Subject: Pellet feeder for mouse home cages

Hello,

We assemble and sell small electronic instruments for behaviour labs. Our customers want to study mice in their own cage, day and night, without moving them to a test box. We need a battery-powered feeder with two nose ports. When the mouse pokes a port, the feeder answers with light, a tone or one food pellet, and logs the event on a memory card. A small readout shows the counts.

The pellets are 20 mg tablets, 3.2 mm across and 2.4 mm high. The feeder should hold 1,000 and give exactly one at a time, within 2 seconds of the poke. It must run a week (168 hours) on a charge and recharge from the 5 V micro USB leads on the racks. Recording rigs connect by BNC cable.

It stands on the cage floor or a bench, or hangs behind a 3 mm cage plate. That plate has an opening 86 mm wide and 42 mm high, and four flush 8 mm magnets on centres 96 by 43.4 mm around the same middle. Please stay within 150 mm wide, 110 mm deep and 100 mm high, and 400 g without pellets.

Mice gnaw, above all where they feed. Labs wipe everything with 70% ethanol, and want to take out and wash the pieces that move the pellets. Expect a hand leaning on the top (100 N) or on the feeding place (50 N), a 30 N push on the BNC plug, a 10 N thumb on the readout, and knocks of 15 g.

We expect to sell 300 a year. Parts and labour should come to about €200 each. We can spend €3,000 on tooling in total, and one technician with hand tools and a soldering iron should build a unit in about an hour.

Regards

## Design

**One pellet, never two**

The hard part is taking one 3.2 mm tablet out of a thousand. At 60% packing, 1,000 pellets fill about 32 cm³. The choice is between a screw and a pocketed disk. A screw meters volume, and the odd turn gives none or two. A disk with pockets one pellet deep counts by its shape, so I take the disk.

A flat disk would fit under the 100 mm limit, but its outlet would always lie beneath the heap. I lean the disk 45° to the rear. Pellets gather at the low side, a pocket carries one up, and the rest roll back. In a bore of 63.4 mm, a level surface through the middle of the leaning floor closes off ⅔r³ = 21 cm³. With the disk's own volume, the full fill stands some 7 mm higher. The outlet is 17 mm above the floor's middle, so it stays clear of the heap once that has levelled. A shallower lean of 25° gives a slope of 0.47, close to the friction I expect of a dusty pellet, and strays would ride up.

The disk is 2 mm thick and runs 0.4 mm above the floor. A pellet lying in a 4 mm pocket is therefore flush with the top, and a second one has nothing to hold it. In case somebody overfills the hopper, a wiper roofs the outlet 1.6 mm above the disk. A pellet on edge stands out 0.8 mm and passes; a loose one is at least 2.4 mm thick and does not.

Eight pockets make each serving a 45° step. At 72°/s that takes 0.63 s, with the pocket over the outlet halfway, and the fall adds perhaps 0.2 s. If the disk turns on without a pause, two empty pockets still leave the pellet inside 2 s (2.5 × 0.63 + 0.2 = 1.8 s); three in a row do not.

**Turning the disk**

At worst the whole 20 g hangs on the pockets: 0.196 N × 27 mm = 5.3 N mm. Disk and pellets rubbing on the thrust ring add about 0.2 N × 0.3 × 13 mm = 0.8 N mm. Against 6 N mm, a 28BYJ-48 geared stepper gives 15 rated and 25 peak. It is one of the cheapest geared motors there is, which suits the €200. A DC gearmotor would need a position sensor; a stepper moves by counted steps, and its gear friction holds the disk with the current off. The output bush is the only radial bearing, and at these loads I add none. The disk sits directly on the 5 mm shaft, on its two flats, with an M3 set screw in a brass insert.

The motor hangs under the hopper floor on two M4 countersunk screws. Its can is turned 45° about the shaft, so that the electronics can come out past it. Hexagon traps in the floor grip the nuts, so the technician needs no third hand.

**From the outlet to the mouse**

The pellet runs down a closed 6.5 mm chute. Its diagonal is 4.0 mm, so it can tumble without wedging. An upright step just behind the front wall slows it before it drops into the feeding well. The well floor is at 27 mm and the lip at 30.2, so a pellet lies 0.8 mm below the lip, in the path of an infrared beam. The beam confirms each serving and sees the pellet taken.

Mice gnaw here most, so the feeding place is a separate stainless 316 nose. Folded sheet cannot form the block with the well, and milling 300 a year from solid costs machine time on many small faces. An investment casting needs one wax die, which I count against the €3,000.

**Everything behind one wall**

The plate opening settles the front. Mice would gnaw bare nylon collars, so each wears a stainless 316 cover, 0.6 mm thick, turned from bar and glued on. With ports 60.6 mm apart and covers 24 mm across, the outermost edges are 42.3 mm from the middle, against 43 in the plate. The covers stand out 10.1 mm, so 7.1 mm shows beyond the 3 mm plate. Four 8 x 3 magnets are glued flush in the 4 mm front wall.

Three sensors on flying leads would mean more than a dozen hand-made joints. Instead, one upright FR4 board, 104.6 x 51 mm, stands 8 mm behind the front face. Slot sensors soldered to it reach through the wall into the collars and round the well, and eight LEDs shine through holes below. A 25 mm notch lets the chute pass. The back carries a bought controller module with card slot, the buzzer, switch, BNC jack, charge socket and, at right angles, the display. Only two leads remain, the motor's and the battery's. The first has its slack in a keeper, the second runs in a gutter, and both lie above the base.

I put the mean draw at 25 mA. A single 2,200 mAh cell would last 88 hours. Two would give 176, a margin that an ageing pack soon uses up. I take two 3,000 mAh cells of the same size, which give 240. The pack is 69 x 37 x 18.5 mm and lies low at the left rear, behind a sliding door that also covers the switch and charge socket.

**One print, open underneath**

Body, leaning hopper, chute and collars are one piece. Moulding it would take cores for the chute and the elbow, and one such tool would use up the tooling money. Split into mouldable halves, it would gain seams where pellet dust collects. At 300 a year I print it in PA12 powder, with most walls 2.5 mm thick. Powder leaves by the open bottom, the hopper and both ends of the chute. Lid, disk, wiper, base and door are printed the same way and need no tools.

The open bottom is also the way in. The sensors stand 15.2 mm off the board, so the electronics rise 11.6 mm behind their place and then move forward through the wall. Two tapping screws go in from the rear through holes that are later plugged.

The order is: magnets; motor with nuts and screws; electronics, their screws and the plugs; motor lead; disk, set screw and wiper through the hopper's mouth; nose and port covers; battery; base and door; pellets and lid. For washing, the lid unscrews, the wiper lifts out, and one hex key frees the disk.

**Against the brief**

- Size: met. Jack tip to window frame is 132.6 mm of 150, port covers to hopper rim 100.4 mm of 110, height over the lid 87.2 mm of 100. Latch and stand have to stay inside these limits.
- Mass: about 370 g estimated, against 400, to be weighed. That leaves only 30 g for the latch, the stand and the further steel covers named below; whether they can be made that light has to be worked out.
- 1,000 pellets: met; they need 32 cm³ and stay below the outlet.
- Exactly one pellet, within 2 s: to be tested over at least 200 servings. The well is shallow and a pellet may bounce out; the beam notices and the feeder serves another. That puts two within reach, so if the test shows it, the well must be deeper.
- A week's running: 6,000 / 25 = 240 h against 168, to be tested. Worn to 80%, the pack still gives 0.8 × 6,000 / 25 = 192 h, where one of 4,400 mAh would fall to 141.
- Light, tone, log and counts: LEDs, buzzer, card slot and display are in; the firmware isn't shown and has to be tested with them.
- Charging and BNC: met by a 5 V micro USB socket and a BNC jack. At 0.3 A a full charge takes about 20 hours, with the door slid back from the socket. That leaves the lead and the opening to the mice, so a feeder that stands in the cage must be taken out to charge.
- Cage plate: the front fits. Hanging, 3.8 N acting some 42 mm behind the plate pulls the upper magnets with about 3.2 N in all. Grip against sliding is to be tested. A hand's 100 N on the lid would pull those two small magnets with over 100 N and bring the feeder down: missed when hanging. A steel latch, resting on the opening's lower edge and hooked over its upper one on the cage side, must carry this load instead; its strength has to be worked out.
- 100 N on the lid: spread by a palm, the 2.5 mm roof sees about 6 MPa, where printed PA12 breaks at some 45. In the middle of the lid the load falls inside the rear rail. On the lid's rear edge, over 20 mm behind that rail, it tips the feeder: missed there. A stand fastened to the rails must reach back beneath that edge. The hopper beneath is to be tested.
- 50 N on the nose: 18 MPa in the steel beside the well's dust hole. The glue in its 2 mm groove is the weak link, to be tested. Standing free, the feeder tips forward over its front rail, with 50 N × 8.4 mm = 420 N mm against 3.8 N × 41 mm = 156 N mm: missed unless the other hand holds it. The stand must reach forward beneath the nose too; its mass has to be worked out. It must come off for hanging, where the latch has to take the 50 N.
- 30 N on the jack: a 5 mm cradle in the housing backs it, at 30 × 7.5 mm over 8.4 x 5 mm, or 6.4 MPa. The cradle reaches only the rear 3 mm of the jack's body, so the solder joints take a share of the push; they and twist are to be tested.
- 10 N on the display: a web with two pads backs its rear edge; to be tested.
- 15 g knock: the 100 g battery pushes the door with 15 N. The plate sees under 8 MPa; its rails are to be tested. Hanging, the whole feeder tugs at its magnets with 15 × 3.8 = 57 N, which the latch must hold too.
- Gnawing: met by the steel nose and the port covers only, and missed beside them. The guards just above the nose and the bores inside the ports are nylon and will wear, and the sensor arms beside the well and in the ports are plastic too. In the cage, mice also reach the nylon edges of body, lid and door. All of these need stainless covers, with openings for the beams; their fit in the ports and in the narrow gap between arms and well has to be worked out.
- Washing: met for disk and wiper. The hopper is part of the body and can only be wiped, its bent chute only brushed, which is to be tried. The motor is not sealed against dust; a felt ring round the disk's neck has to be worked out. Wiping with ethanol is to be tested: the LED holes and sensor pockets open into the body, so the cloth may be damp but not wet until they are sealed; how, with the buzzer still heard, is to be worked out.
- Cost and tooling: not costed. Quotes have to show about €200 a unit and a wax die within the €3,000. The single board, the cheap stepper and prints without tools serve both.
- One hour's assembly: to be tested. The nut traps and the two-lead wiring serve it.

The model that follows still lacks the latch, the stand, the felt ring, the seals for LED holes and sensor pockets, and the steel covers for guards, port bores, sensor arms and outer edges. I will not release the feeder until all five are in it and tested.

design.py (build123d, millimetres) builds the pieces and their assembly, and ends with product, the parts list, where each made piece names the folder of its shop programs. Its other words: bodies: what moves as one, the first standing still; joins: how the copies of a body hold; joints: a tree, each at 0 in the pose drawn; holds_by: the pair that keeps a setting, or hand, or load; rattles: tumbles in a closed room; followers: pushed along until they touch; cables: drawn only; order: each copy with the way it comes from, and how far; show: about six seconds of the product at work; comes_out: pulls right out; prop: only held or worked on; limbs: a latch, tab or flap that bends as part of its piece; yearly: how many are made in a year; spec: the ratings, loads, sizes and flows of such a product; lead: screwed in along its way; drives: what moves each axis; tools: tool points with their payload. Part 1 of 2:

FILE: design.py
"""Home-cage pellet feeder: a tilted pocket disk lifts one 20 mg pellet at a time into a chute."""

from math import asin, cos, degrees, radians, sin, sqrt, tan

from build123d import *


# Body: x to the right, y from the front face to the rear, z up from the bench
WIDTH, HEIGHT, DEPTH, CORNER = 114, 58, 68, 6
BOTTOM = 3.5
TOP = BOTTOM + HEIGHT
SIDE = WIDTH / 2
WALL, FRONT_WALL = 2.5, 4
INSIDE = SIDE - WALL
PLAY = 0.3  # between printed faces that slide
LEAD_IN, FUNNEL = 0.4, 1  # chamfers; the larger one where a piece is put in out of sight
SHOULDER_Y, SHOULDER_FALL = 31, 32  # the left rear of the top falls away

# Front
MAGNET_D, MAGNET_T, MAGNET_PITCH = 8, 3, (96, 43.4)
GLUE = 0.1
PORT_X, PORT_Z, PORT_BORE, PORT_FLOOR = 30.3, 34.3, 12, 2
COLLAR_D, COLLAR_OUT, COLLAR_CHAMFER = 22.6, 9.4, 1.1
PORT_COVER_T = 0.6  # a steel cover over each collar's outside and end; the bore within is still bare nylon
LEDS, LED_PITCH, LED_Z, LED_HOLE = 8, 6.35, 15, 3.6
RECESS_MOUTH, RECESS_FLOOR, RECESS_DEPTH = (54.5, 7), (50, 5.2), 2.5
GUARD_X, GUARD_Z, GUARD_OUT = (5.1, 9.5), (30.6, 36), 6.6
BRIDGE_OUT, ARCH_R, ARCH_TOP = 5.5, 12, 34.2
DOME_R, DOME_Y = 6, 1.2

# Window in the right wall
WINDOW_Y, WINDOW_Z, WINDOW = 33.2, 34.4, (28.4, 24.8)
FRAME_AT, FRAME_FOOT, FRAME_FACE, FRAME_OUT = (32.4, 34.7), (42, 29), (38.8, 26.6), 1

# Hopper: an upright tower, mitred to an elbow that leans to the rear
HOPPER_X, HOPPER_Y, MITRE_Z, TILT = 12.5, 54.5, 61, 45
HOPPER_D, HOPPER_BORE, SEAM_STEP, SKIRT_D = 68.8, 63.4, 0.3, 65
RIM_D, RIM_TOP, RIM_H, RIM_SLOPE = 71.5, 83, 4, 2
FLOOR_DOWN, FLOOR_T = 13.5, 3  # the floor plate, along the leaning axis from the mitre
PAD_T = 1  # motor seat under the floor
CHUTE_BORE, CHUTE_D, CHUTE_MOUTH_Z = 6.5, 9.5, 34.5
STEP_Y, SPOUT_SLOPE = 5, 40  # an upright step behind the front wall slows the pellet, so it stays in the shallow well

# Wiper: a roof over the outlet, under which only the pellet in a pocket passes
WIPER_GAP = 1.6  # above the disk: more than a pellet on edge stands out, less than a loose one is thick
WIPER_PLAN = ((-3, -28.5), (-3, -23.5), (-32, -13), (-32, -28.5))  # from the hopper's middle
TENON_TURN, TENON_W, TENON_DEPTH, TENON_L, TENON_PLAY = 225, 6, 1.2, 6, 0.2  # its dovetail in the tower's wall; the lid keeps it down

# Holes for a straight driver, each shut by a flush plug
ACCESS_D, ACCESS_LAND, DRIVER_WAY = 7, 1.5, 4.6
CAP_HEAD, CAP_SHANK, CAP_WALL, CAP_BARB, CAP_SLIT = (9, 1), (6.9, 3.6), 0.8, 0.4, 1

# Lid
LID_FLATS, LID_T, LID_TURN = 12, 4.2, 15
SPIGOT_H, SPIGOT_WALL = 5, 2.5
STARTS, LEAD, THREAD_OUT, THREAD_W, THREAD_DOWN, THREAD_ARC = 3, 15, 1.5, (2, 1), 3.8, 55  # the lid's three-start thread
GROOVE_RUN_OUT, GROOVE_ARC = 15, 150  # degrees; the groove runs on past the seated thread, so the lid tightens on the rim
ENTRY_START, ENTRY_ARC, ENTRY_DEPTH = 48, 45, 1.5  # a notch gives the groove a blunt start at the rim

# Pellet disk
DISK_D, DISK_T, DISK_GAP = 62, 2, 0.4  # a pocket is one pellet deep, so a second one slides off
THRUST_RING = (24, 28)  # pushed home, the disk lies square on this ring, whose height is the gap
NECK_D, NECK_L, BORE_SPARE = 8.5, 2.4, 0.8  # the hub reaches down into the floor, and its bore never bottoms on the shaft
POCKETS, POCKET_D, POCKET_R = 8, 4, 27
HUB_D, HUB_H, SET_BOSS_D = 12, 9, 8
SET_SLANT, SET_Z, SET_REACH = 30, 3.6, 7.5  # the set screw leans up, so a straight key reaches it through the hopper's mouth
INSERT_D, INSERT_L, SET_D, SET_L, SET_TIP = 4, 4, 3, 6, 2.3
PELLET_D, PELLET_H = 3.2, 2.4

# 28BYJ-48 geared stepper
CAN_D, CAN_H, CAN_OFFSET = 28, 20, 8
MOTOR_TURN = 45  # the can lies downhill of the shaft, so the main board comes out past it
EAR_PITCH, EAR_W, EAR_T, EAR_HOLE = 35, 7, 0.8, 4.2
BUSH_D, BUSH_H, SHAFT_SUNK = 9, 1.5, 3
SHAFT_D, SHAFT_L, SHAFT_FLATS, FLAT_L, SHAFT_PLAY = 5, 10, 3, 6, 0.2
COVER_REACH, COVER_W, COVER_H = 17, 14.6, 16.5
M4_D, M4_CLEAR, M4_HEAD, M4_L, M4_SUNK = 4, 4.5, 8.96, 12, 0.1
NUT_FLATS, NUT_HEX, NUT_H, NUT_RING = 7, 3.2, 5, (6.6, 5.6)  # nylon-insert nut
TRAP_D, TRAP_GRIP, EAR_PLAY = 13, 0.06, 0.4  # two hexagon traps clock the ears and grip the nuts

# Nose with the pellet well
WELL_Z = 27.7  # height of the middle beam
NOSE_W, CHEEK_T, NOSE_IN = 23.2, 1.5, 2
NOSE_Z, BAR_Y, BAR_Z, BAR_R = (22.2, 36.3), -7.4, 28.4, 1.3
SILL_TOP, SILL_OUT = 24.7, 3
CHEEK_SLOPE, CHEEK_LAND = 35, 0.5
WELL_W, LIP_W, LIP_L, LIP_TOP, CHIN_Z, CHIN_BLEND = 9, 7.4, 1.5, 30.2, 25.5, 1
WELL_FLOOR, WELL_SEAT, LIP_LAND, DUST_HOLE = 27, (-5.5, -2.8), 0.4, 2  # a trough from fork to fork, its seat at the beam's lower edge

# Base and its two rails
RAIL_SETBACK, RAIL_W, RAIL_X, DOVETAIL = 1, 3, (-50.2, 54.5), 1.5
BASE_LIFT, BASE_END, BASE_END_TOP, BASE_END_Y, BASE_BEVEL = 0.9, 56.3, 5.9, (3, 6.5), 0.8
FOOT_X, FOOT_Y = (46, 55.5), (60, 63)  # the foot under the base's rear corner
BASE_TAPER, BASE_RAMP = (7, 2.5), (3, 1.1)  # its leading corners in plan, and its leading edges

# Door on the left end, and battery bay
DOOR_T, DOOR_Y, DOOR_Z = 2.5, (5, 81), (3.7, 54)
RAIL_LIP, RAIL_LAP, RAIL_BACK = 1.2, 2, 1.8  # the door's rebated edges run behind square lips
LOWER_RAIL_Y, UPPER_RAIL_Y = (14, 81), (7, 30)
HOOK_Y, HOOK_TOP, HOOK_NECK = 24, 32.5, 2  # a hooked rib on its back runs in the wall above the battery, and holds its tail in and down
FLARE_L = 3  # the lead-in at the mouth of each groove, and on what enters it
PAD_Y = 46  # from here back a pad keeps the battery out of the detent's way
DOOR_STOP, DOOR_CORNER = (1.5, 12, 32), 5
GRIP_GROOVES, GRIP_PITCH, GRIP = 5, 3, (1.2, 1.4, 12)
HATCH_Y, HATCH_Z = 6.4, (10.5, 29.8)  # behind the door, for the switch and a 10.6 x 8.5 micro USB plug; the card comes out through the jack's way
TONGUE_L, TONGUE_TIP, TONGUE_W, TONGUE_SLOT = 21, 3, 12, 0.8  # sprung detents of door and base
DETENT_L, DETENT_H, DETENT_RAMP, DETENT_BEND = 5, 1.5, 40, 3.6  # it still catches by 0.75 when the plate has taken up its play
BATTERY = (69, 37, 18.5)  # two 18650 cells in their sleeve
BATTERY_Y, BATTERY_PLAY, BAY_CORNER = 60.5, 0.8, 10  # the bay takes cells of the largest size
SLEEVE_WALL, SLEEVE_END, SHELF_END = 1.5, -25, 3

# Main board, upright behind the front wall
BOARD_Y, BOARD_Z, BOARD, BOARD_T, BOARD_CHAMFER = 8, 32, (104.6, 51), 1.6, 4
BOARD_BACK = BOARD_Y + BOARD_T
NOTCH_W, NOTCH_Z = 25, 33
BOARD_SCREWS = ((-47.4, 33.2), (43.2, 18))  # the right one lies below the hopper, where a driver passes
BOARD_HOLE, TAPPER_D, TAPPER_L, PILOT_D, BOSS_D = 3.2, 2.9, 8, 2.3, 6.5  # the screws go two diameters into the nylon
PEG_AT, PEG_D = (33.5, 48.5), 2.8
REST_AT, REST_D = (-47.4, 54.5), 5  # backs the corner that carries the jack
BOARD_TRAVEL, RUNNER_X, RUNNER_W = 11.6, 45, 2  # the electronics go up this far behind their place, then forward along two runners
PITCH, PIN_D, PIN_TAIL, PIN_PLAY = 2.54, 0.64, 1.4, 0.3

# Parts on the board, each at its x and z
FORK, FORK_GAP, FORK_BRIDGE, BEAM_H = (18.6, 5, 15.2), 10, 3, 12.6  # Sharp GP1A57HR
FORKS_AT = ((-PORT_X, PORT_Z), (0, WELL_Z), (PORT_X, PORT_Z))
FORK_PINS = ((-7.6, 1.27), (-7.6, -1.27), (7.6, -1.5), (7.6, 0), (7.6, 1.5))
STICK, STICK_LED = (51, 10.2, 1.6), (5, 5, 1.6)
FEATHER, FEATHER_AT, FEATHER_ROWS = (50.8, 22.9, 1.6), (-26.9, 18.8), 20.32  # Adafruit Feather outline
SOCKET_H, SPACER_H = 8.5, 2.5
CARD = (15, 11, 0.8)  # microSD
JACK_AT, JACK_AXIS, JACK_BODY = (-43, 43.5), 7.6, (13.3, 14.6, 15)  # BNC, 1/2 inch thread, 9.6 barrel
JACK_FACE, JACK_THREAD, JACK_TIP, JACK_THREAD_D, JACK_D = 11.3, 20, 31.6, 12.7, 9.6
JACK_PINS = ((0, 0, 0.6), (0, PITCH, 0.6), (2 * PITCH, 2 * PITCH, 1.8), (2 * PITCH, -2 * PITCH, 1.8))
JACK_PLAY, CRADLE_T, CRADLE_Z, CRADLE_END = 0.2, 5, 40, 30  # a cradle round its body takes the push and twist of the plug
DISPLAY_Y, DISPLAY, DISPLAY_EAR, DISPLAY_PINS = 32, (38, 40), 5.5, 9  # Adafruit 3502: nine holes, centred on its edge
GLASS, FLEX_Y, FLEX = (33, 26, 1.5), (8, 13), (9, 1.2)
BACKING_Y, BACKING_T = 44, 2.2  # a web with two pads behind the display's rear edge
HEADER_X, HEADER_PINS, HEADER_TAIL = 48, 6, 1  # it takes the lower six holes; its pins are trimmed after soldering
BUZZER_AT, BUZZER_D, BUZZER_H, BUZZER_PINS = (19, 25), 12.2, 6.5, 5
SWITCH_AT, SWITCH = (-49, 14.6), (4.4, 8.6, 4.7)
USB_AT, USB_X, USB, USB_MOUTH = (-49.4, 24), (-1.8, 3.6), (7.5, 2.6), (3.8, 6.9, 1.85)  # micro USB B, for charging
USB_LEGS = ((1.3, 3.4), (1.3, -3.4), (-1.4, 3), (-1.4, -3))
CELL_AT, CELL_D, CELL_T, HOLDER_H = (7.5, 13.2), 12.5, 2, 3.2  # CR1220; it slides down and out when the base is off
XH_AT, XH_PITCH, XH_SOCKET = (32.5, 11), 2.5, (14.9, 5.8, 7)  # JST XH, five ways; at the lower edge, where a finger reaches it
PH_AT, PH_PITCH, PH_SOCKET = (44.5, 11), 2, (5.9, 4.5, 6)  # JST PH, two ways
PLUG_WALL, PLUG_PROUD, PLUG_GRIP = 0.7, 2.5, 0.04

# Ways for the two leads, above the path of the base
WAY_Z, WAY_T = 5, 1.5
KEEPER_Y, KEEPER_EYE, KEEPER_T, KEEPER_WALL = 35, (7, 15), 3, 2.5  # holds the slack of the motor's lead
GUTTER_X, GUTTER_Y, GUTTER_TOP, EYE_X = 39, (32, 58), 13, 22  # carries the battery's lead round the motor, through an eye at each end

# Worked out
AXIS = Vector(0, sin(radians(TILT)), cos(radians(TILT)))
MITRE_AT = Vector(HOPPER_X, HOPPER_Y, MITRE_Z)
MITRE = Plane(MITRE_AT, x_dir=(1, 0, 0), z_dir=AXIS + Vector(0, 0, 1))
FLOOR = Plane(MITRE_AT - AXIS * FLOOR_DOWN, x_dir=(1, 0, 0), z_dir=AXIS)  # its y runs downhill
SEAT = FLOOR.offset(-FLOOR_T - PAD_T)
MOTOR = Plane(SEAT.location * Rotation(0, 0, MOTOR_TURN))
DISK = FLOOR.offset(DISK_GAP)
SHAFT_END = SHAFT_L - FLOOR_T - PAD_T - DISK_GAP
EARS = [(CAN_OFFSET, side * EAR_PITCH / 2) for side in (-1, 1)]
BOLTS = [(CAN_OFFSET, side * (EAR_PITCH + EAR_HOLE - M4_D) / 2) for side in (-1, 1)]  # outboard in the ears' holes, so the nuts clear the can
HEADS = MOTOR.offset(FLOOR_T + PAD_T - M4_SUNK)
LOW_HEAD = HEADS.from_local_coords(BOLTS[1])
CAP_R = HOPPER_BORE / 2 + ACCESS_LAND - EAR_PLAY / 2
CAP_WAY = Vector(LOW_HEAD.X - HOPPER_X, sqrt(CAP_R**2 - (LOW_HEAD.X - HOPPER_X) ** 2))
ACCESS = [*[Plane((x, DEPTH - WALL + ACCESS_LAND, z), x_dir=(1, 0, 0), z_dir=(0, 1, 0)) for x, z in BOARD_SCREWS],
          Plane(LOW_HEAD + AXIS * ((HOPPER_Y + CAP_WAY.Y - LOW_HEAD.Y) / AXIS.Y), x_dir=(0, 0, 1), z_dir=CAP_WAY)]
WIPER_TOP = RIM_TOP - SPIGOT_H - PLAY
TENON = Plane(Location((HOPPER_X, HOPPER_Y, WIPER_TOP - TENON_L), (0, 0, TENON_TURN)))
OUTLET = FLOOR.from_local_coords((-HOPPER_X, -sqrt(POCKET_R**2 - HOPPER_X**2), 0))
SET_AXIS = Plane((0, -SHAFT_FLATS / 2, SET_Z), x_dir=(1, 0, 0), z_dir=(0, -cos(radians(SET_SLANT)), sin(radians(SET_SLANT))))
POCKET_START = -90 - degrees(asin(HOPPER_X / POCKET_R)) + 180 / POCKETS  # at rest the outlet lies between two pockets
MAGNETS = [(i * MAGNET_PITCH[0] / 2, BOTTOM + HEIGHT / 2 + k * MAGNET_PITCH[1] / 2) for k in (1, -1) for i in (-1, 1)]
JACK_Y = BOARD_BACK + JACK_AXIS
JACK_WAY = (BOARD_BACK + BOARD_TRAVEL - LEAD_IN, BOARD_BACK + BOARD_TRAVEL + JACK_BODY[2] + LEAD_IN)
BAY_Y = (BATTERY_Y - (BATTERY[1] + BATTERY_PLAY) / 2, BATTERY_Y + (BATTERY[1] + BATTERY_PLAY) / 2)
BAY_Z = (BOTTOM + WALL, BOTTOM + WALL + BATTERY[2] + BATTERY_PLAY)
BAY_X = -SIDE + DETENT_H
BAY_END = BAY_X + BATTERY[0] + BATTERY_PLAY
DOOR_X = -SIDE - PLAY
DOOR_DETENT = (JACK_WAY[1] - DETENT_L / 2, 16)
BASE_DETENT = (-8, 52)
DISPLAY_X = INSIDE - PLAY - GLASS[2] - BOARD_T
BACKING_X = DISPLAY_X - FLEX[1] - PLAY
HEADER_Y = DISPLAY_Y - DISPLAY[0] / 2 + 1.8
HEADER_AT = (HEADER_X, WINDOW_Z - (DISPLAY_PINS - HEADER_PINS) / 2 * PITCH)
BATTERY_AT = Vector(BAY_X, BATTERY_Y, BAY_Z[0] + BATTERY[2] / 2)
SET_TOP = SET_L + SET_TIP / 2 * tan(radians(SET_SLANT))
BOARD_PLANE = Plane((0, BOARD_Y, BOARD_Z), x_dir=(-1, 0, 0), z_dir=(0, 1, 0))
UP = (Align.CENTER, Align.CENTER, Align.MIN)
DOWN = (Align.CENTER, Align.CENTER, Align.MAX)
CUT = Mode.SUBTRACT


def row(count, pitch, x=0, y=0):
    return [(x + (k - (count - 1) / 2) * pitch, y) for k in range(count)]


# Each leaded part's pins in its own frame: x, y, diameter
PINS = {
    "fork": [(x, y, 0.5) for x, y in FORK_PINS],
    "long socket": [(x, y, PIN_D) for x, y in row(16, PITCH, 0, -FEATHER_ROWS / 2)],
    "short socket": [(x, y, PIN_D) for x, y in row(12, PITCH, 2 * PITCH, FEATHER_ROWS / 2)],
    "jack": list(JACK_PINS),
    "header": [(y, x, PIN_D) for x, y in row(HEADER_PINS, PITCH)],
    "buzzer": [(x, y, 0.7) for x, y in row(2, BUZZER_PINS)],
    "switch": [(y, x, 0.6) for x, y in row(3, 2)] + [(y, x, 1.2) for x, y in row(2, 8.2)],
    "charge socket": [(x, y, 0.6) for x, y in USB_LEGS],
    "motor socket": [(x, y, PIN_D) for x, y in row(5, XH_PITCH)],
    "battery socket": [(x, y, 0.5) for x, y in row(2, PH_PITCH)],
}
PINS_AT = {"long socket": FEATHER_AT, "short socket": FEATHER_AT, "jack": JACK_AT, "header": HEADER_AT, "buzzer": BUZZER_AT,
           "switch": SWITCH_AT, "charge socket": USB_AT, "motor socket": XH_AT, "battery socket": PH_AT}

FILLED = [radians(POCKET_START + k * 360 / POCKETS) for k in (2, 3)]
HEAP_PITCH = PELLET_D + 2 * PLAY
HEAP_ROWS = [(HOPPER_BORE / 2 - PELLET_D / 2 - k * HEAP_PITCH, count) for k, count in enumerate((14, 11, 8, 4))]
HEAP = [(r * sin(a / r), r * cos(a / r)) for r, count in HEAP_ROWS for a, _ in row(count, HEAP_PITCH)]

# The motor's 230 mm lead: down from the cover, under the can, a loop of slack through the keeper, and back to its socket
MOTOR_WAY = [((36, 53, 25), (0, -0.3, -1)), ((29, 45, 14), (-1, -1, -0.3)), ((10, KEEPER_Y, 11), (-1, 0, 0)), ((-32, KEEPER_Y, 10.5), (-1, 0, 0)), ((-37, KEEPER_Y, 15), (0, 0, 1)),
             ((-32, KEEPER_Y, 19.5), (1, 0, 0)), ((3, KEEPER_Y, 18), (1, 0, 0)), ((24, 33.5, 15), (1, -0.3, -0.2))]


def block(x, y, z, mode=Mode.ADD):
    """A box between two values on each axis."""
    with Locations((min(x), min(y), min(z))):
        Box(abs(x[1] - x[0]), abs(y[1] - y[0]), abs(z[1] - z[0]), align=Align.MIN, mode=mode)


def about(middle, size):
    return middle - size / 2, middle + size / 2


def front(y):
    """The plane at y, drawn in x and z; it extrudes toward the viewer."""
    return Plane.XZ.offset(-y)


def outline(plane, points):
    """A closed outline on a plane, facing the way the plane does."""
    area = sum(a[0] * b[1] - b[0] * a[1] for a, b in zip(points, [*points[1:], points[0]]))
    with BuildSketch(plane) as sketch:
        Polygon(*(points if area > 0 else points[::-1]), align=None)
    return sketch.sketch


def bore(plane, d, depth, lead_in=LEAD_IN):
    """A hole into the material behind a plane, with a lead-in."""
    with Locations(plane):
        Cylinder(d / 2, depth, align=DOWN, mode=CUT)
        Cone(d / 2, d / 2 + lead_in, lead_in, align=DOWN, mode=CUT)


def pocket(plane, size, depth):
    """A rectangular pocket into the material behind a plane, with a lead-in."""
    with Locations(plane):
        Box(*size, depth, align=DOWN, mode=CUT)
    with BuildSketch(plane.offset(-FUNNEL)) as mouth:
        Rectangle(*size)
    extrude(mouth.sketch, FUNNEL, taper=-45, mode=CUT)


def shoulder_z(y, inset=0):
    return TOP - (y - SHOULDER_Y) * tan(radians(SHOULDER_FALL)) - inset / cos(radians(SHOULDER_FALL))


def body_form(inset, front_y):
    """The rounded body with its falling left shoulder; inset by a wall, it is the room inside."""
    low, high, rear = BOTTOM + inset, TOP - inset, DEPTH - inset
    ridge = SHOULDER_Y - inset * tan(radians(SHOULDER_FALL / 2))
    with BuildPart() as form:
        block((0, SIDE - inset), (front_y, rear), (low, high))
        extrude(outline(Plane.YZ, [(front_y, low), (rear, low), (rear, shoulder_z(rear, inset)), (ridge, high), (front_y, high)]), -(SIDE - inset))
        ends = form.edges().group_by(Axis.X)
        fillet((ends[0] + ends[-1]).filter_by(Axis.Z, reverse=True), CORNER - inset)
    return form.part


def mitred(elbow_d, tower):
    """A leaning elbow from the floor plate, mitred to the tower of that half section."""
    with BuildPart() as elbow:
        with Locations(FLOOR):
            Cylinder(elbow_d / 2, FLOOR_DOWN + elbow_d / 2, align=UP)
        split(bisect_by=MITRE, keep=Keep.BOTTOM)
    with BuildPart() as upright:
        foot = MITRE_Z - HOPPER_D / 2
        section = Plane((HOPPER_X, HOPPER_Y, 0), x_dir=(0, 1, 0), z_dir=(1, 0, 0))
        revolve(outline(section, [(0, foot), (tower[0][0], foot), *tower, (0, tower[-1][1])]), Axis(MITRE_AT, (0, 0, 1)))
        split(bisect_by=MITRE, keep=Keep.TOP)
    return elbow.part, upright.part


def skirt_form(d, above):
    """The leaning skirt between the floor plate and the top of the body."""
    with BuildPart() as skirt:
        with Locations(FLOOR.offset(-FLOOR_T)):
            Cylinder(d / 2, d / 2, align=DOWN)
        split(bisect_by=Plane.XY.offset(above), keep=Keep.TOP)
    return skirt.part


def chute(d, top):
    """The pellet's way, from that far above the floor: down the leaning axis, over the step, and out under the dome."""
    start, fall = OUTLET + AXIS * top, tan(radians(SPOUT_SLOPE))
    step = OUTLET - AXIS * ((OUTLET.Y - STEP_Y) / AXIS.Y)
    with BuildPart(mode=Mode.PRIVATE) as tube:
        with BuildLine() as path:
            Polyline(start, step, *[(0, y, CHUTE_MOUTH_Z + y * fall) for y in (STEP_Y, -CHUTE_D)])
        with BuildSketch(Plane(start, x_dir=(1, 0, 0), z_dir=AXIS)):
            Circle(d / 2)
        sweep(path=path.line, transition=Transition.RIGHT)
    return tube.part


def lid_thread(play, start, arc):
    """One start of the lid's thread, below a rim at z = 0; with play, its groove."""
    root, crest = HOPPER_BORE / 2 - 2 * PLAY, HOPPER_BORE / 2 + THREAD_OUT + play
    z, (wide, narrow) = LEAD * start / 360 - THREAD_DOWN, [w / 2 + play for w in THREAD_W]
    with BuildPart() as thread:
        with BuildLine() as path:
            Helix(LEAD, LEAD * arc / 360, root, center=(0, 0, z))
        sweep(outline(Plane.XZ, [(root, z - wide), (crest, z - narrow), (crest, z + narrow), (root, z + wide)]), path.line, is_frenet=True)
    return thread.part.rotate(Axis.Z, start)


def rail_edge(play):
    """The inner face of the front rail in y and z, or with play, the edge of the base."""
    inner = RAIL_SETBACK + RAIL_W + play
    slope = BASE_LIFT - (PLAY - play) / 2
    foot = [] if play else [(inner, 0)]
    return foot + [(inner, slope), (inner - DOVETAIL, slope + DOVETAIL), (inner - DOVETAIL, BOTTOM - play)]


def both_rails(edge):
    return edge + [(DEPTH - y, z) for y, z in reversed(edge)]


def door_section(play):
    """The door's section in x and z, rebated along both edges; with play, its groove."""
    (low, high), back, face, step = DOOR_Z, DOOR_X + min(play, PLAY), DOOR_X - DOOR_T - max(play, 0), DOOR_X - RAIL_LIP - play
    lap = RAIL_LAP + PLAY - min(max(play, 0), PLAY)
    half = [(back, -play), (step, -play), (step, lap), (face, lap)]
    return [(x, low + z) for x, z in half] + [(x, high - z) for x, z in reversed(half)]


def hook_section(play):
    """The door's hooked rib in x and z; with play, its slot in the wall."""
    inner = -SIDE + RAIL_LIP + PLAY
    top, neck, back = HOOK_TOP + play, HOOK_TOP - HOOK_NECK - play, inner + RAIL_LIP + max(play, 0)
    tip = HOOK_TOP - HOOK_NECK - PLAY - RAIL_LAP - min(play, PLAY)
    return [(DOOR_X, top), (back, top), (back, tip), (inner - play, tip), (inner - play, neck), (DOOR_X, neck)]


def track(section, *stations):
    """A section run along y through stations of y and play."""
    with BuildPart(mode=Mode.PRIVATE) as run:
        loft([outline(front(y), section(play)) for y, play in stations], ruled=True)
    return run.part


def tenon(play):
    """The wiper's dovetail, with x outward from the hopper's middle; with play, its groove."""
    wall, half = HOPPER_BORE / 2, TENON_W / 2 + play * sqrt(2)
    side = [(wall - FUNNEL, half), (wall, half), (wall + TENON_DEPTH - TENON_PLAY + play, half + TENON_DEPTH - TENON_PLAY + play)]
    return side + [(x, -y) for x, y in reversed(side)]


def make_housing():
    with BuildPart() as housing:
        # Body, battery bay and skirt, hollowed
        add(body_form(0, 0))
        with BuildSketch(Plane.YZ.offset(-SIDE)) as bay:
            with Locations((BAY_Y[1] + WALL, BOTTOM)):
                Rectangle(BAY_Y[1] + 2 * WALL - DEPTH, BAY_Z[1] + WALL - BOTTOM, align=(Align.MAX, Align.MIN))
            fillet(bay.vertices().group_by(Axis.X)[-1].sort_by(Axis.Y)[-1], BAY_CORNER)
        extrude(amount=SIDE + BAY_END + WALL)
        add(skirt_form(SKIRT_D, TOP - WALL / 2))
        block((-SIDE, -SIDE + CORNER), (LOWER_RAIL_Y[0], DEPTH), (BOTTOM, BOTTOM + CORNER))
        for y in (RAIL_SETBACK, DEPTH - RAIL_SETBACK - RAIL_W):
            block(RAIL_X, (y, y + RAIL_W), (0, BOTTOM + WALL))
        add(body_form(WALL, FRONT_WALL), mode=CUT)
        add(skirt_form(SKIRT_D - 2 * WALL, TOP - 4 * WALL), mode=CUT)

        # Hopper: floor plate, elbow, and tower with its rim
        with Locations(FLOOR):
            Cylinder(HOPPER_D / 2 - 2 * SEAM_STEP, FLOOR_T, align=DOWN)
        rim = RIM_TOP - RIM_H
        add(mitred(HOPPER_D - 2 * SEAM_STEP, [(HOPPER_D / 2, rim - RIM_SLOPE), (RIM_D / 2, rim), (RIM_D / 2, RIM_TOP)]))
        add(chute(CHUTE_D, -FLOOR_T / 2))
        split(bisect_by=front(0), keep=Keep.BOTTOM)
        add(mitred(HOPPER_BORE, [(HOPPER_BORE / 2, RIM_TOP - LEAD_IN), (HOPPER_BORE / 2 + LEAD_IN, RIM_TOP)]), mode=CUT)
        with Locations((HOPPER_X, HOPPER_Y, RIM_TOP - PLAY)), PolarLocations(0, STARTS):  # the thread bears on the upper flank
            add(lid_thread(PLAY, -GROOVE_RUN_OUT, GROOVE_ARC), mode=CUT)
        with Locations((HOPPER_X, HOPPER_Y, RIM_TOP)), PolarLocations(0, STARTS, ENTRY_START):
            Cylinder(HOPPER_BORE / 2 + THREAD_OUT + LEAD_IN, ENTRY_DEPTH, ENTRY_ARC, rotation=(180, 0, -ENTRY_ARC), align=None, mode=CUT)

        extrude(outline(TENON, tenon(TENON_PLAY)), RIM_TOP - TENON.origin.Z, mode=CUT)

        # Motor seat, with a trap for each ear and its nut
        with BuildSketch(MOTOR):
            with Locations((CAN_OFFSET, 0)):
                Circle(CAN_D / 2 + 1)
            with Locations(*BOLTS):
                Circle(TRAP_D / 2)
        extrude(amount=PAD_T)
        with BuildSketch(MOTOR):
            with Locations(*BOLTS):
                Circle(TRAP_D / 2)
                RegularPolygon((NUT_FLATS - TRAP_GRIP) / 2, 6, major_radius=False, mode=CUT)
            with Locations((CAN_OFFSET, 0)):
                SlotCenterToCenter(EAR_PITCH, EAR_W + EAR_PLAY, rotation=90, mode=CUT)
                Rectangle(CAN_D, CAN_D + 2 * PLAY, mode=CUT)
        extrude(amount=-EAR_T - NUT_HEX - LEAD_IN)
        with Locations(MOTOR.offset(-EAR_T - NUT_HEX - LEAD_IN)), Locations(*BOLTS):
            Cone(NUT_FLATS / 2 + FUNNEL, NUT_FLATS / 2, FUNNEL, align=UP, mode=CUT)
        bore(Plane(MOTOR.origin, z_dir=-AXIS), BUSH_D + PLAY, FLOOR_T + PAD_T)
        with Locations(HEADS), Locations(*BOLTS):
            Cylinder(M4_CLEAR / 2, FLOOR_T + PAD_T - M4_SUNK, align=DOWN, mode=CUT)
            Cone(M4_CLEAR / 2, M4_HEAD / 2, (M4_HEAD - M4_CLEAR) / 2, align=DOWN, mode=CUT)
            Cylinder(M4_HEAD / 2, M4_SUNK, align=UP, mode=CUT)

        # Port collars
        with BuildSketch(front(0)):
            with Locations((-PORT_X, PORT_Z), (PORT_X, PORT_Z)):
                Circle(COLLAR_D / 2)
        extrude(amount=COLLAR_OUT)
        chamfer(housing.edges().group_by(Axis.Y)[0], COLLAR_CHAMFER)
        with BuildSketch(front(PORT_FLOOR)):
            with Locations((-PORT_X, PORT_Z), (PORT_X, PORT_Z)):
                Circle(PORT_BORE / 2)
        extrude(amount=PORT_FLOOR + COLLAR_OUT, mode=CUT)

        # Guards over the middle fork, their bridge, and the dome over the chute's mouth
        with BuildSketch(front(0)):
            with Locations((0, GUARD_Z[1])):
                Rectangle(2 * GUARD_X[0], GUARD_Z[1] - GUARD_Z[0], align=(Align.CENTER, Align.MAX))
            with Locations((0, ARCH_TOP - ARCH_R)):
                Circle(ARCH_R, mode=CUT)
        extrude(amount=BRIDGE_OUT)
        for side in (-1, 1):
            block([side * x for x in GUARD_X], (-GUARD_OUT, 0), GUARD_Z)
        with Locations((0, DOME_Y, GUARD_Z[1])):
            Sphere(DOME_R, arc_size1=0, arc_size3=180, rotation=(0, 0, 180), align=None)
        add(chute(CHUTE_BORE, DISK_GAP), mode=CUT)

        # Pockets for the sensor forks, and the groove for the nose
        for x, z in FORKS_AT:
            gap, reach = FORK_GAP / 2 - PLAY, FORK[0] / 2 + PLAY if x else NOSE_W / 2 - CHEEK_T
            for side in (-1, 1):
                mouth = Plane((x + side * (gap + reach) / 2, FRONT_WALL, z), x_dir=(1, 0, 0), z_dir=(0, 1, 0))
                pocket(mouth, (reach - gap, FORK[1] + 2 * PLAY), FRONT_WALL - BOARD_Y + FORK[2] + PLAY)
        block(about(0, NOSE_W + 4 * GLUE), (0, NOSE_IN + GLUE), (NOSE_Z[0] - 2 * GLUE, SILL_TOP + 2 * GLUE), CUT)
        for side in (-1, 1):
            block(about(side * (NOSE_W - CHEEK_T) / 2, CHEEK_T + 4 * GLUE), (0, NOSE_IN + GLUE), (NOSE_Z[0], NOSE_Z[1] + 2 * GLUE), CUT)

        # LED recess and holes, magnet pockets
        for y, size in ((0, RECESS_MOUTH), (RECESS_DEPTH, RECESS_FLOOR)):
            with BuildSketch(front(y)), Locations((0, LED_Z)):
                Rectangle(*size)
        loft(mode=CUT)
        with BuildSketch(front(FRONT_WALL)), Locations((0, LED_Z)), GridLocations(LED_PITCH, 0, LEDS, 1):
            Circle(LED_HOLE / 2)
        extrude(amount=FRONT_WALL, mode=CUT)
        for x, z in MAGNETS:
            bore(Plane((x, 0, z), z_dir=(0, -1, 0)), MAGNET_D + PLAY, MAGNET_T, PLAY / 2)

        # Window, with its raised frame
        for x, size in ((SIDE, FRAME_FOOT), (SIDE + FRAME_OUT, FRAME_FACE)):
            with BuildSketch(Plane.YZ.offset(x)), Locations(FRAME_AT):
                Rectangle(*size)
        loft()
        block((INSIDE, SIDE + FRAME_OUT), about(WINDOW_Y, WINDOW[0]), about(WINDOW_Z, WINDOW[1]), CUT)

        # Bosses, rest and peg for the board, and its runners under the top
        with BuildSketch(front(BOARD_Y)):
            with Locations(*BOARD_SCREWS, PEG_AT):
                Circle(BOSS_D / 2)
            with Locations(REST_AT):
                Circle(REST_D / 2)
        extrude(amount=BOARD_Y - FRONT_WALL)
        with Locations(Plane((PEG_AT[0], BOARD_Y, PEG_AT[1]), z_dir=(0, 1, 0))):
            Cylinder(PEG_D / 2, BOARD_T, align=UP)
            with Locations((0, 0, BOARD_T)):
                Cone(PEG_D / 2, PEG_D / 2 - 2 * LEAD_IN, 2 * FUNNEL, align=UP)
        for x, z in BOARD_SCREWS:
            bore(Plane((x, BOARD_Y, z), z_dir=(0, 1, 0)), PILOT_D, TAPPER_L - BOARD_T + 2 * PLAY)
        cradle_y = BOARD_BACK + BOARD_TRAVEL + LEAD_IN
        for side in (-1, 1):
            block(about(side * RUNNER_X, RUNNER_W), (FRONT_WALL, cradle_y), (BOARD_Z + BOARD[1] / 2 + PLAY, TOP - WALL))

        # Cradle behind and above the jack's body
        heel, roof = JACK_AT[0] - JACK_FACE + JACK_BODY[0] + JACK_PLAY, JACK_AT[1] + JACK_BODY[1] / 2 + PLAY
        cradle = [(-INSIDE, roof), (heel, roof), (heel, CRADLE_Z + FUNNEL), (heel + FUNNEL, CRADLE_Z), (heel + CRADLE_T, CRADLE_Z), (heel + CRADLE_T, TOP - WALL), (-INSIDE, TOP - WALL)]
        extrude(outline(front(CRADLE_END), cradle), CRADLE_END - cradle_y)

        # Battery sleeve, open bottom and the base's dovetail
        sleeve_y = BAY_Y[0] - SLEEVE_WALL
        block((-INSIDE, SLEEVE_END), (sleeve_y, DEPTH - WALL), (BAY_Z[0], BAY_Z[1] + SLEEVE_WALL))
        with BuildSketch(Plane.YZ.offset(-SIDE)) as room:
            with Locations((BAY_Y[0], BAY_Z[0])):
                Rectangle(BAY_Y[1] - BAY_Y[0], BAY_Z[1] - BAY_Z[0], align=Align.MIN)
            fillet(room.vertices(), BAY_CORNER - WALL)
        extrude(amount=SIDE + BAY_END, mode=CUT)
        extrude(room.sketch.moved(Location((LEAD_IN, 0, 0))), -LEAD_IN, taper=-45, mode=CUT)
        rear, corner = DEPTH - RAIL_SETBACK - RAIL_W, LOWER_RAIL_Y[0]
        opening = [(RAIL_X[0] + BASE_TAPER[0], FRONT_WALL), (INSIDE, FRONT_WALL), (INSIDE, rear), (SHELF_END, rear), (SHELF_END, sleeve_y), (-INSIDE, sleeve_y), (-INSIDE, corner), (RAIL_X[0] + BASE_TAPER[0], corner)]
        extrude(outline(Plane.XY, opening), BOTTOM + CORNER, mode=CUT)
        extrude(outline(Plane.YZ.offset(RAIL_X[0]), both_rails(rail_edge(0))), RAIL_X[1] - RAIL_X[0], mode=CUT)
        block((SIDE - CORNER, INSIDE), (RAIL_SETBACK + RAIL_W, rear), (0, BOTTOM + CORNER), CUT)
        block(FOOT_X, (rear, DEPTH), (0, BASE_LIFT), CUT)
        with Locations((*BASE_DETENT, BOTTOM)):
            Box(DETENT_L, TONGUE_W + 2 * TONGUE_SLOT, DETENT_H, align=UP, mode=CUT)

        # Keeper for the motor's lead
        with BuildSketch(Plane.YZ.offset(SHELF_END)):
            with Locations((KEEPER_Y, WAY_Z + WALL + KEEPER_EYE[1] / 2)):
                RectangleRounded(KEEPER_EYE[0] + 2 * KEEPER_WALL, KEEPER_EYE[1] + 2 * WALL, 3)
                RectangleRounded(*KEEPER_EYE, 2, mode=CUT)
            with Locations((KEEPER_Y + KEEPER_EYE[0] / 2, WAY_Z)):
                Rectangle(BAY_Y[0] - KEEPER_Y - KEEPER_EYE[0] / 2, 2 * WALL, align=Align.MIN)
        extrude(amount=-KEEPER_T)

        # Gutter for the battery's lead, open above between its two eyes
        (mouth, knee), back, web = GUTTER_Y, DEPTH - WALL, BACKING_X - BACKING_T
        with BuildPart(mode=Mode.PRIVATE) as gutter:
            for inset, z, mode in ((0, (WAY_Z, GUTTER_TOP + WAY_T), Mode.ADD), (WAY_T, (WAY_Z + WAY_T, GUTTER_TOP), CUT)):
                block((GUTTER_X + inset, web if inset else BACKING_X), (mouth, back), z, mode)
                block((EYE_X, web), (knee + inset, back), z, mode)
            block((GUTTER_X, web), (mouth + KEEPER_T, back), (GUTTER_TOP - WAY_T, GUTTER_TOP + WAY_T), CUT)
            block((EYE_X + KEEPER_T, web), (knee, back), (GUTTER_TOP - WAY_T, GUTTER_TOP + WAY_T), CUT)
        add(gutter.part)

        # Backing of the display: a web from the gutter to the top, with a pad below and above the flat cable's socket
        block((web, BACKING_X), (BACKING_Y, back), (WAY_Z, TOP - WALL))
        edge, face = DISPLAY_Y + DISPLAY[0] / 2, DISPLAY_X - PLAY
        pad = [(BACKING_X, BACKING_Y), (face, BACKING_Y), (face, edge - 2 * FUNNEL), (BACKING_X, edge)]
        lane, foot = about(WINDOW_Z, FLEX[0] + 2 * FUNNEL), WINDOW_Z - DISPLAY[1] / 2
        for low, high in ((foot, lane[0]), (lane[1], TOP - WALL)):
            extrude(outline(Plane.XY.offset(low), pad), high - low)
        extrude(outline(front(edge - 2 * FUNNEL), [(BACKING_X, foot), (face, foot), (BACKING_X, foot - FLARE_L)]), edge - 2 * FUNNEL - BACKING_Y)

        # Left end: the door's two rails, the slot for its hook, its stop and the way for its detent
        rail_x = (DOOR_X - 2 * RAIL_LIP - PLAY, -INSIDE)
        for (start, end), z in ((LOWER_RAIL_Y, (DOOR_Z[0] - PLAY - RAIL_BACK, DOOR_Z[0] + RAIL_LAP)), (UPPER_RAIL_Y, (DOOR_Z[1] - RAIL_LAP, DOOR_Z[1] + PLAY + RAIL_BACK))):
            with BuildPart(mode=Mode.PRIVATE) as rail:
                block(rail_x, (start, end), z)
                add(track(door_section, (start, PLAY), (end - FLARE_L, PLAY), (end, PLAY + LEAD_IN)), mode=CUT)
            add(rail.part)
        block((-INSIDE, -INSIDE + HOOK_NECK), (JACK_WAY[1], back), (BAY_Z[1], HOOK_TOP + HOOK_NECK))
        add(track(hook_section, (JACK_WAY[1], PLAY), (DEPTH - FLARE_L, PLAY), (DEPTH, PLAY + LEAD_IN)), mode=CUT)
        block((DOOR_X - DOOR_T, -INSIDE), (DOOR_Y[0] - DOOR_STOP[0], DOOR_Y[0]), DOOR_STOP[1:])
        block((-SIDE, BAY_X), (BATTERY_Y, BAY_Y[1] + WALL), about(DOOR_DETENT[1], TONGUE_W + 2 * TONGUE_SLOT), CUT)

        # Openings for jack, switch, charging plug and card
        with BuildSketch(Plane.YZ.offset(-INSIDE)):
            with Locations((JACK_Y + BOARD_TRAVEL / 2, JACK_AT[1])):
                SlotCenterToCenter(BOARD_TRAVEL, JACK_THREAD_D + 2 * PLAY)
            with Locations((JACK_WAY[0], 0)):
                Rectangle(JACK_WAY[1] - JACK_WAY[0], roof, align=Align.MIN)
            with Locations((JACK_WAY[0], sum(HATCH_Z) / 2)):
                RectangleRounded(2 * (JACK_WAY[0] - HATCH_Y), HATCH_Z[1] - HATCH_Z[0], 1)
        extrude(amount=rail_x[0] - rail_x[1], mode=CUT)

        # Driver holes in the back, for the two board screws and for the lower motor screw
        for seat in ACCESS:
            bore(seat, ACCESS_D, WALL)
            with Locations(seat):
                Cylinder((CAP_HEAD[0] + PLAY) / 2, WALL, align=UP, mode=CUT)
        with Locations(Plane(ACCESS[-1].origin, z_dir=AXIS)):
            Cylinder(DRIVER_WAY / 2, 2 * ACCESS_D, mode=CUT)
    return housing.part


def make_lid():
    """Origin: the middle of the face that lies on the rim."""
    spigot_r = HOPPER_BORE / 2 - PLAY
    with BuildPart() as lid:
        with BuildSketch():
            RegularPolygon(RIM_D / 2, LID_FLATS, rotation=LID_TURN)
        extrude(amount=LID_T)
        Cylinder(spigot_r, SPIGOT_H, align=DOWN)
        chamfer(lid.edges().group_by(Axis.Z)[0], LEAD_IN)
        with PolarLocations(0, STARTS):
            add(lid_thread(0, 0, THREAD_ARC))
        with Locations((0, 0, LID_T - WALL)):
            Cylinder(spigot_r - SPIGOT_WALL, SPIGOT_H + LID_T, align=DOWN, mode=CUT)
    return lid.part


def make_disk():
    """Origin: on the axis, at the underside."""
    with BuildPart() as disk:
        Cylinder(DISK_D / 2, DISK_T, align=UP)
        with Locations((0, 0, DISK_T)), PolarLocations(POCKET_R, POCKETS, POCKET_START):
            CounterSinkHole(POCKET_D / 2, POCKET_D / 2 + LEAD_IN, counter_sink_angle=90)
        Cylinder(HUB_D / 2, HUB_H, align=UP)
        fillet(disk.edges().group_by(Axis.Z)[-1], 3)
        with Locations(SET_AXIS.offset(SET_REACH)):
            Cylinder(SET_BOSS_D / 2, SET_REACH - 0.5, align=DOWN)
        with BuildSketch():
            Circle(THRUST_RING[1] / 2)
            Circle(THRUST_RING[0] / 2, mode=CUT)
        extrude(amount=-DISK_GAP)
        Cylinder(NECK_D / 2, NECK_L, align=DOWN)
        chamfer(disk.edges().group_by(Axis.Z)[0], LEAD_IN)
        bore(Plane((0, 0, -NECK_L), z_dir=(0, 0, -1)), SHAFT_D + SHAFT_PLAY, NECK_L)
        with BuildSketch():  # 5 mm shaft with two flats
            Circle((SHAFT_D + SHAFT_PLAY) / 2)
            Rectangle(2 * SHAFT_D, SHAFT_FLATS + SHAFT_PLAY, mode=Mode.INTERSECT)
        extrude(amount=SHAFT_END + BORE_SPARE, mode=CUT)
        Cone((SHAFT_D + SHAFT_PLAY) / 2, SHAFT_FLATS / 2, FUNNEL, align=UP, mode=CUT)
        bore(SET_AXIS.offset(SET_REACH), INSERT_D, INSERT_L)
        with Locations(SET_AXIS.offset(SET_REACH)):
            Cylinder(SET_D / 2 + 0.1, SET_REACH + 1, align=DOWN, mode=CUT)
    return disk.part


def make_wiper():
    """Origin: as the housing's. It drops into its groove after the disk is in."""
    with BuildPart() as wiper:
        top = Plane((HOPPER_X, HOPPER_Y, WIPER_TOP))
        with BuildSketch(top):
            Polygon(*WIPER_PLAN, align=None)
            Circle(HOPPER_BORE / 2 - TENON_PLAY, mode=Mode.INTERSECT)
        extrude(amount=-HOPPER_BORE / 2)
        split(bisect_by=DISK.offset(DISK_T + WIPER_GAP), keep=Keep.TOP)
        extrude(outline(TENON, tenon(0)), TENON_L)
    return wiper.part


def tongue(plane, thickness):
    """A sprung tongue with a ramped detent. The plane lies at the detent, on the plate's face, its x toward the free end."""
    with BuildSketch(plane) as slot:
        with Locations((-TONGUE_L, 0)):
            Rectangle(TONGUE_L + TONGUE_TIP + TONGUE_SLOT, TONGUE_W + 2 * TONGUE_SLOT, align=(Align.MIN, Align.CENTER))
            Rectangle(TONGUE_L + TONGUE_TIP, TONGUE_W, align=(Align.MIN, Align.CENTER), mode=CUT)
    extrude(slot.sketch, -thickness, mode=CUT)
    with BuildSketch(Plane(plane.origin, x_dir=plane.x_dir, z_dir=-plane.y_dir)) as ramp:
        Trapezoid(DETENT_L, DETENT_H, DETENT_RAMP, align=(Align.CENTER, Align.MIN))
    extrude(ramp.sketch, TONGUE_W / 2, both=True)


def make_base():
    """Origin: as the housing's."""
    face = BOTTOM - PLAY
    with BuildPart() as base:
        extrude(outline(Plane.YZ.offset(RAIL_X[0]), both_rails(rail_edge(PLAY))), RAIL_X[1] - RAIL_X[0])
        # End wall, which hugs the body's corner
        near, far = BASE_END_Y
        plan = [(RAIL_X[1], near), (RAIL_X[1] + BASE_BEVEL, near), (BASE_END, far), (BASE_END, DEPTH - near), (RAIL_X[1], DEPTH - near)]
        extrude(outline(Plane.XY.offset(BASE_LIFT), plan), BASE_END_TOP - BASE_LIFT)
        chamfer(base.edges().filter_by(Axis.Y).group_by(Axis.X)[-1].sort_by(Axis.Z)[0], BASE_BEVEL)
        with Locations(Plane((SIDE - CORNER, 0, BOTTOM + CORNER), z_dir=(0, 1, 0))):
            Cylinder(CORNER + PLAY, DEPTH, align=UP, mode=CUT)
        block(FOOT_X, FOOT_Y, (0, BASE_LIFT))
        # Left end, which closes the way for the jack
        left, rear, (run, rise) = -INSIDE + PLAY, DEPTH - RAIL_SETBACK - RAIL_W - PLAY, BASE_TAPER
        block((left, RAIL_X[0]), (LOWER_RAIL_Y[0], rear - rise), (BASE_LIFT, face))
        block((DOOR_X - DOOR_T, RAIL_X[0]), (JACK_WAY[0] + PLAY, JACK_WAY[1] - PLAY), (BASE_LIFT, face))
        # Lead-ins: both corners taper into the rails, and the leading edges are ramped
        edge = RAIL_SETBACK + RAIL_W - DOVETAIL + PLAY
        for y, inward in ((edge, 1), (DEPTH - edge, -1)):
            extrude(outline(Plane.XY, [(RAIL_X[0], y), (RAIL_X[0] + run, y), (RAIL_X[0], y + inward * (rise + DOVETAIL))]), face, mode=CUT)
        for x, (start, end) in ((DOOR_X - DOOR_T, JACK_WAY), (left, (JACK_WAY[1] - PLAY, DEPTH)), (left, (0, JACK_WAY[0] + PLAY))):
            extrude(outline(front(end), [(x, face), (x + BASE_RAMP[0], face), (x, face - BASE_RAMP[1])]), end - start, mode=CUT)
        tongue(Plane((*BASE_DETENT, face), x_dir=(1, 0, 0), z_dir=(0, 0, 1)), face)
    return base.part

def make_door():
    """Origin: as the housing's. It closes the hatch and the battery bay, and its notch takes the jack."""
    (start, end), (low, high), corner = DOOR_Y, DOOR_Z, DOOR_CORNER
    bay_top, grip = BAY_Z[1] + RAIL_LAP, DOOR_DETENT[1]
    with BuildPart() as door:
        add(track(door_section, (start, -LEAD_IN), (start + FLARE_L, 0), (end, 0)))
        add(track(hook_section, (HOOK_Y, -LEAD_IN), (HOOK_Y + FLARE_L, 0), (DEPTH, 0)))
        pad = [(DOOR_X, PAD_Y), (BAY_X - PLAY, PAD_Y + FLARE_L), (BAY_X - PLAY, end), (DOOR_X, end)]
        extrude(outline(Plane.XY.offset(grip - TONGUE_W / 2), pad), TONGUE_W)
        with BuildSketch(Plane.YZ.offset(DOOR_X)) as face:
            Polygon((start, low + corner), (start + corner, low), (end, low), (end, bay_top), (DEPTH, bay_top), (DEPTH, HOOK_TOP + FUNNEL),
                    (JACK_WAY[1], high), (start + FUNNEL, high), (start, high - FUNNEL), align=None)
            fillet(face.vertices().group_by(Axis.X)[-1].sort_by(Axis.Y)[-1], BAY_CORNER - 1)
            with Locations((JACK_Y - BOARD_TRAVEL / 2, JACK_AT[1])):
                SlotCenterToCenter(BOARD_TRAVEL, JACK_THREAD_D + 2 * PLAY, mode=CUT)
        extrude(amount=2 * DOOR_T, both=True, mode=Mode.INTERSECT)
        tongue(Plane((DOOR_X, *DOOR_DETENT), x_dir=(0, 1, 0), z_dir=(1, 0, 0)), DOOR_T)
        with Locations((DOOR_X - DOOR_T, BATTERY_Y, grip)), GridLocations(0, GRIP_PITCH, 1, GRIP_GROOVES):  # in line with the detent
            Box(*GRIP, mode=CUT)
    return door.part


def make_nose():
    """Origin: on the front face, in the middle, at the bench."""
    low, high = NOSE_Z
    with BuildPart() as nose:
        # Two cheeks, the round bar between their tips, and the sill under the forks
        with BuildSketch(Plane.YZ):
            with BuildLine():
                lean = radians(90 - CHEEK_SLOPE)
                upper, lower = [(BAR_Y - BAR_R * cos(lean), BAR_Z + side * BAR_R * sin(lean)) for side in (1, -1)]
                Polyline(lower, (0, low), (NOSE_IN, low), (NOSE_IN, high), (-CHEEK_LAND, high), upper)
                ThreePointArc(upper, (BAR_Y - BAR_R, BAR_Z), lower)
            make_face()
        extrude(amount=NOSE_W / 2, both=True)
        window = [(NOSE_IN, SILL_TOP), (NOSE_IN, high), (BAR_Y, high), (BAR_Y, low), (-SILL_OUT, low), (-SILL_OUT, SILL_TOP)]
        extrude(outline(Plane.YZ, window), NOSE_W / 2 - CHEEK_T, both=True, mode=CUT)
        block(about(0, NOSE_W - 2 * CHEEK_T), (BAR_Y - BAR_R, BAR_Y), (upper[1], high), CUT)
        # The block between the forks, with a lip at its front
        rear, wide = -2 * GLUE, BAR_Y + LIP_L
        with BuildPart() as well:
            side_view = [(rear, low + 1), (rear, LIP_TOP), (BAR_Y - LEAD_IN, LIP_TOP),
                         (BAR_Y - BAR_R + GLUE, BAR_Z), (BAR_Y - LEAD_IN, CHIN_Z), (-SILL_OUT, SILL_TOP - 0.9)]
            extrude(outline(Plane.YZ, side_view), WELL_W / 2, both=True)
            half = [(WELL_W / 2, rear), (WELL_W / 2, wide), (LIP_W / 2, BAR_Y + LEAD_IN), (LIP_W / 2, BAR_Y - BAR_R)]
            extrude(outline(Plane.XY, half + [(-x, y) for x, y in reversed(half)]), high, mode=Mode.INTERSECT)
        with BuildPart() as blends:  # where the block meets the bar's underside
            extrude(outline(Plane.YZ, side_view), LIP_W / 2 + CHIN_BLEND, both=True)
            with BuildSketch(front(BAR_Y)):
                with Locations((0, lower[1] - CHIN_BLEND)):
                    Rectangle(LIP_W + 2 * CHIN_BLEND, CHIN_BLEND + LEAD_IN, align=(Align.CENTER, Align.MIN))
                    with GridLocations(LIP_W + 2 * CHIN_BLEND, 0, 2, 1):
                        Circle(CHIN_BLEND, mode=CUT)
            extrude(amount=BAR_R, mode=Mode.INTERSECT)
        roots = nose.edges().filter_by_position(Axis.Z, SILL_TOP - 0.01, SILL_TOP + 0.01)
        fillet([edge for edge in roots if -SILL_OUT < edge.center().Y < NOSE_IN], 0.5)
        # The well: an open trough along the beam, with a ramp up to the lip and a hole for dust
        trough = [(BAR_Y - LEAD_IN + LIP_LAND, LIP_TOP), *[(y, WELL_FLOOR) for y in WELL_SEAT], (rear - LIP_LAND, LIP_TOP)]
        extrude(outline(Plane.YZ, trough), WELL_W / 2, both=True, mode=CUT)
        with Locations((0, WELL_SEAT[0] + DUST_HOLE / 2 + GLUE, WELL_FLOOR)):
            Cylinder(DUST_HOLE / 2, 4, align=DOWN, mode=CUT)
    return nose.part


def make_port_cover():
    """Origin: in the middle of the port, on the front face; z runs out toward the mouse."""
    inner, depth, hole = COLLAR_D / 2 + GLUE, COLLAR_OUT + GLUE, PORT_BORE / 2
    outer, face = inner + PORT_COVER_T, depth + PORT_COVER_T
    with BuildPart() as cover:
        revolve(outline(Plane.XZ, [(inner, 0), (outer, 0), (outer, face - COLLAR_CHAMFER), (outer - COLLAR_CHAMFER, face), (hole, face),
                                   (hole, depth), (inner - COLLAR_CHAMFER, depth), (inner, depth - COLLAR_CHAMFER)]), Axis.Z)
    return cover.part


def on_board(x, z):
    """The board's own coordinates of a place, seen from the rear."""
    return -x, z - BOARD_Z


def behind(at, height=0):
    return BOARD_PLANE.location * Location((*on_board(*at), BOARD_T + height))


def before(at):
    return Location((at[0], BOARD_Y, at[1]), (90, 0, 0))


def pins(name, length=BOARD_T + PIN_TAIL):
    for x, y, d in PINS[name]:
        with Locations((x, y)):
            Cylinder(d / 2, length, align=DOWN)


def board_outline():
    """The corners of the board, in its own coordinates."""
    (w, h), c, notch = (BOARD[0] / 2, BOARD[1] / 2), BOARD_CHAMFER, NOTCH_Z - BOARD_Z
    half = [(w - c, -h), (w, c - h), (w, h - c), (w - c, h), (NOTCH_W / 2, h), (NOTCH_W / 2, notch + 1), (NOTCH_W / 2 - 1, notch)]
    return half + [(-x, y) for x, y in reversed(half)]


def make_board():
    holes = [(*on_board(*at), BOARD_HOLE) for at in (*BOARD_SCREWS, PEG_AT)]
    holes += [(*on_board(at[0] + x, at[1] + y), d + PIN_PLAY) for at in FORKS_AT for x, y, d in PINS["fork"]]
    holes += [(*on_board(at[0] - x, at[1] + y), d + PIN_PLAY) for name, at in PINS_AT.items() for x, y, d in PINS[name]]
    with BuildPart() as board:
        with BuildSketch():
            Polygon(*board_outline(), align=None)
            for size in sorted({d for _, _, d in holes}):
                with Locations(*[(x, y) for x, y, d in holes if d == size]):
                    Circle(size / 2, mode=CUT)
        extrude(amount=BOARD_T)
    return board.part


# Bought parts


def make_magnet():
    with BuildPart() as magnet:
        Cylinder(MAGNET_D / 2, MAGNET_T, align=UP)
        chamfer(magnet.edges().filter_by(GeomType.CIRCLE), 0.15)
    return magnet.part


def make_motor_case():
    """Origin: on the shaft, at the mounting face."""
    with BuildPart() as case:
        with Locations((CAN_OFFSET, 0)):
            Cylinder(CAN_D / 2, CAN_H, align=DOWN)
        fillet(case.edges().group_by(Axis.Z)[0], 1)
        with BuildSketch():
            with Locations((CAN_OFFSET, 0)):
                SlotCenterToCenter(EAR_PITCH, EAR_W, rotation=90)
            with Locations(*EARS):
                Circle(EAR_HOLE / 2, mode=CUT)
        extrude(amount=-EAR_T)
        Cylinder(BUSH_D / 2, BUSH_H, align=UP)
        Cylinder(SHAFT_D / 2 + 0.03, 2 * SHAFT_SUNK, mode=CUT)
    return case.part


def make_motor_cover():
    with BuildPart() as cover:
        block((CAN_OFFSET, CAN_OFFSET + COVER_REACH), about(0, COVER_W), (-EAR_T, -EAR_T - COVER_H))
        with Locations((CAN_OFFSET, 0)):
            Cylinder(CAN_D / 2, CAN_H, align=DOWN, mode=CUT)
    return cover.part


def make_motor_shaft():
    with BuildPart() as shaft:
        with Locations((0, 0, SHAFT_L)):
            Cylinder(SHAFT_D / 2, SHAFT_L + SHAFT_SUNK, align=DOWN)
        chamfer(shaft.edges().group_by(Axis.Z)[-1], 0.3)
        for side in (-1, 1):
            block(about(0, SHAFT_D), (side * SHAFT_FLATS / 2, side * SHAFT_D), (SHAFT_L - FLAT_L, SHAFT_L), CUT)
    return shaft.part


def hex_socket(flats, depth):
    with BuildSketch() as socket:
        RegularPolygon(flats / 2, 6, major_radius=False)
    extrude(socket.sketch, -depth, mode=CUT)


def make_motor_screw():
    with BuildPart() as screw:
        Cylinder(M4_D / 2, M4_L, align=DOWN)
        Cone(M4_D / 2, M4_HEAD / 2, (M4_HEAD - M4_D) / 2, align=DOWN)
        hex_socket(2.5, 1.7)
    return screw.part


def make_motor_nut():
    with BuildPart() as nut:
        with BuildSketch():
            RegularPolygon(NUT_FLATS / 2, 6, major_radius=False)
        extrude(amount=NUT_HEX)
        with Locations((0, 0, NUT_HEX)):
            Cone(NUT_RING[0] / 2, NUT_RING[1] / 2, NUT_H - NUT_HEX, align=UP)
        Cylinder(M4_D / 2, NUT_H, align=UP, mode=CUT)
    return nut.part


def make_insert():
    with BuildPart() as insert:
        Cylinder(INSERT_D / 2, INSERT_L, align=DOWN)
        Hole(SET_D / 2)
    return insert.part


def make_set_screw():
    with BuildPart() as screw:
        Cylinder(SET_D / 2, SET_L, align=DOWN)
        chamfer(screw.edges().group_by(Axis.Z)[0], (SET_D - SET_TIP) / 2)
        hex_socket(1.5, 2)
    return screw.part


def make_board_screw():
    with BuildPart() as screw:
        Cylinder(2.75, 2.4, align=UP)
        fillet(screw.edges().group_by(Axis.Z)[-1], 1)
        Cylinder(TAPPER_D / 2, TAPPER_L, align=DOWN)
        chamfer(screw.edges().group_by(Axis.Z)[0], 2.3, 1.1, reference=screw.faces().filter_by(GeomType.CYLINDER).sort_by(Axis.Z)[0])
        with Locations((0, 0, 2.4)), PolarLocations(0, 2, angular_range=180):
            Box(3, 0.7, 1.4, align=DOWN, mode=CUT)
    return screw.part


def make_fork():
    with BuildPart() as fork:
        Box(*FORK, align=UP)
        with Locations((0, 0, FORK_BRIDGE)):
            Box(FORK_GAP, FORK[1], FORK[2], align=UP, mode=CUT)
        with Locations((0, 0, BEAM_H)):
            Box(FORK_GAP + 1, 1.8, 1.8, mode=CUT)
        pins("fork")
    return fork.part


def make_stick():
    with BuildPart() as stick:
        Box(*STICK, align=UP)
    return stick.part
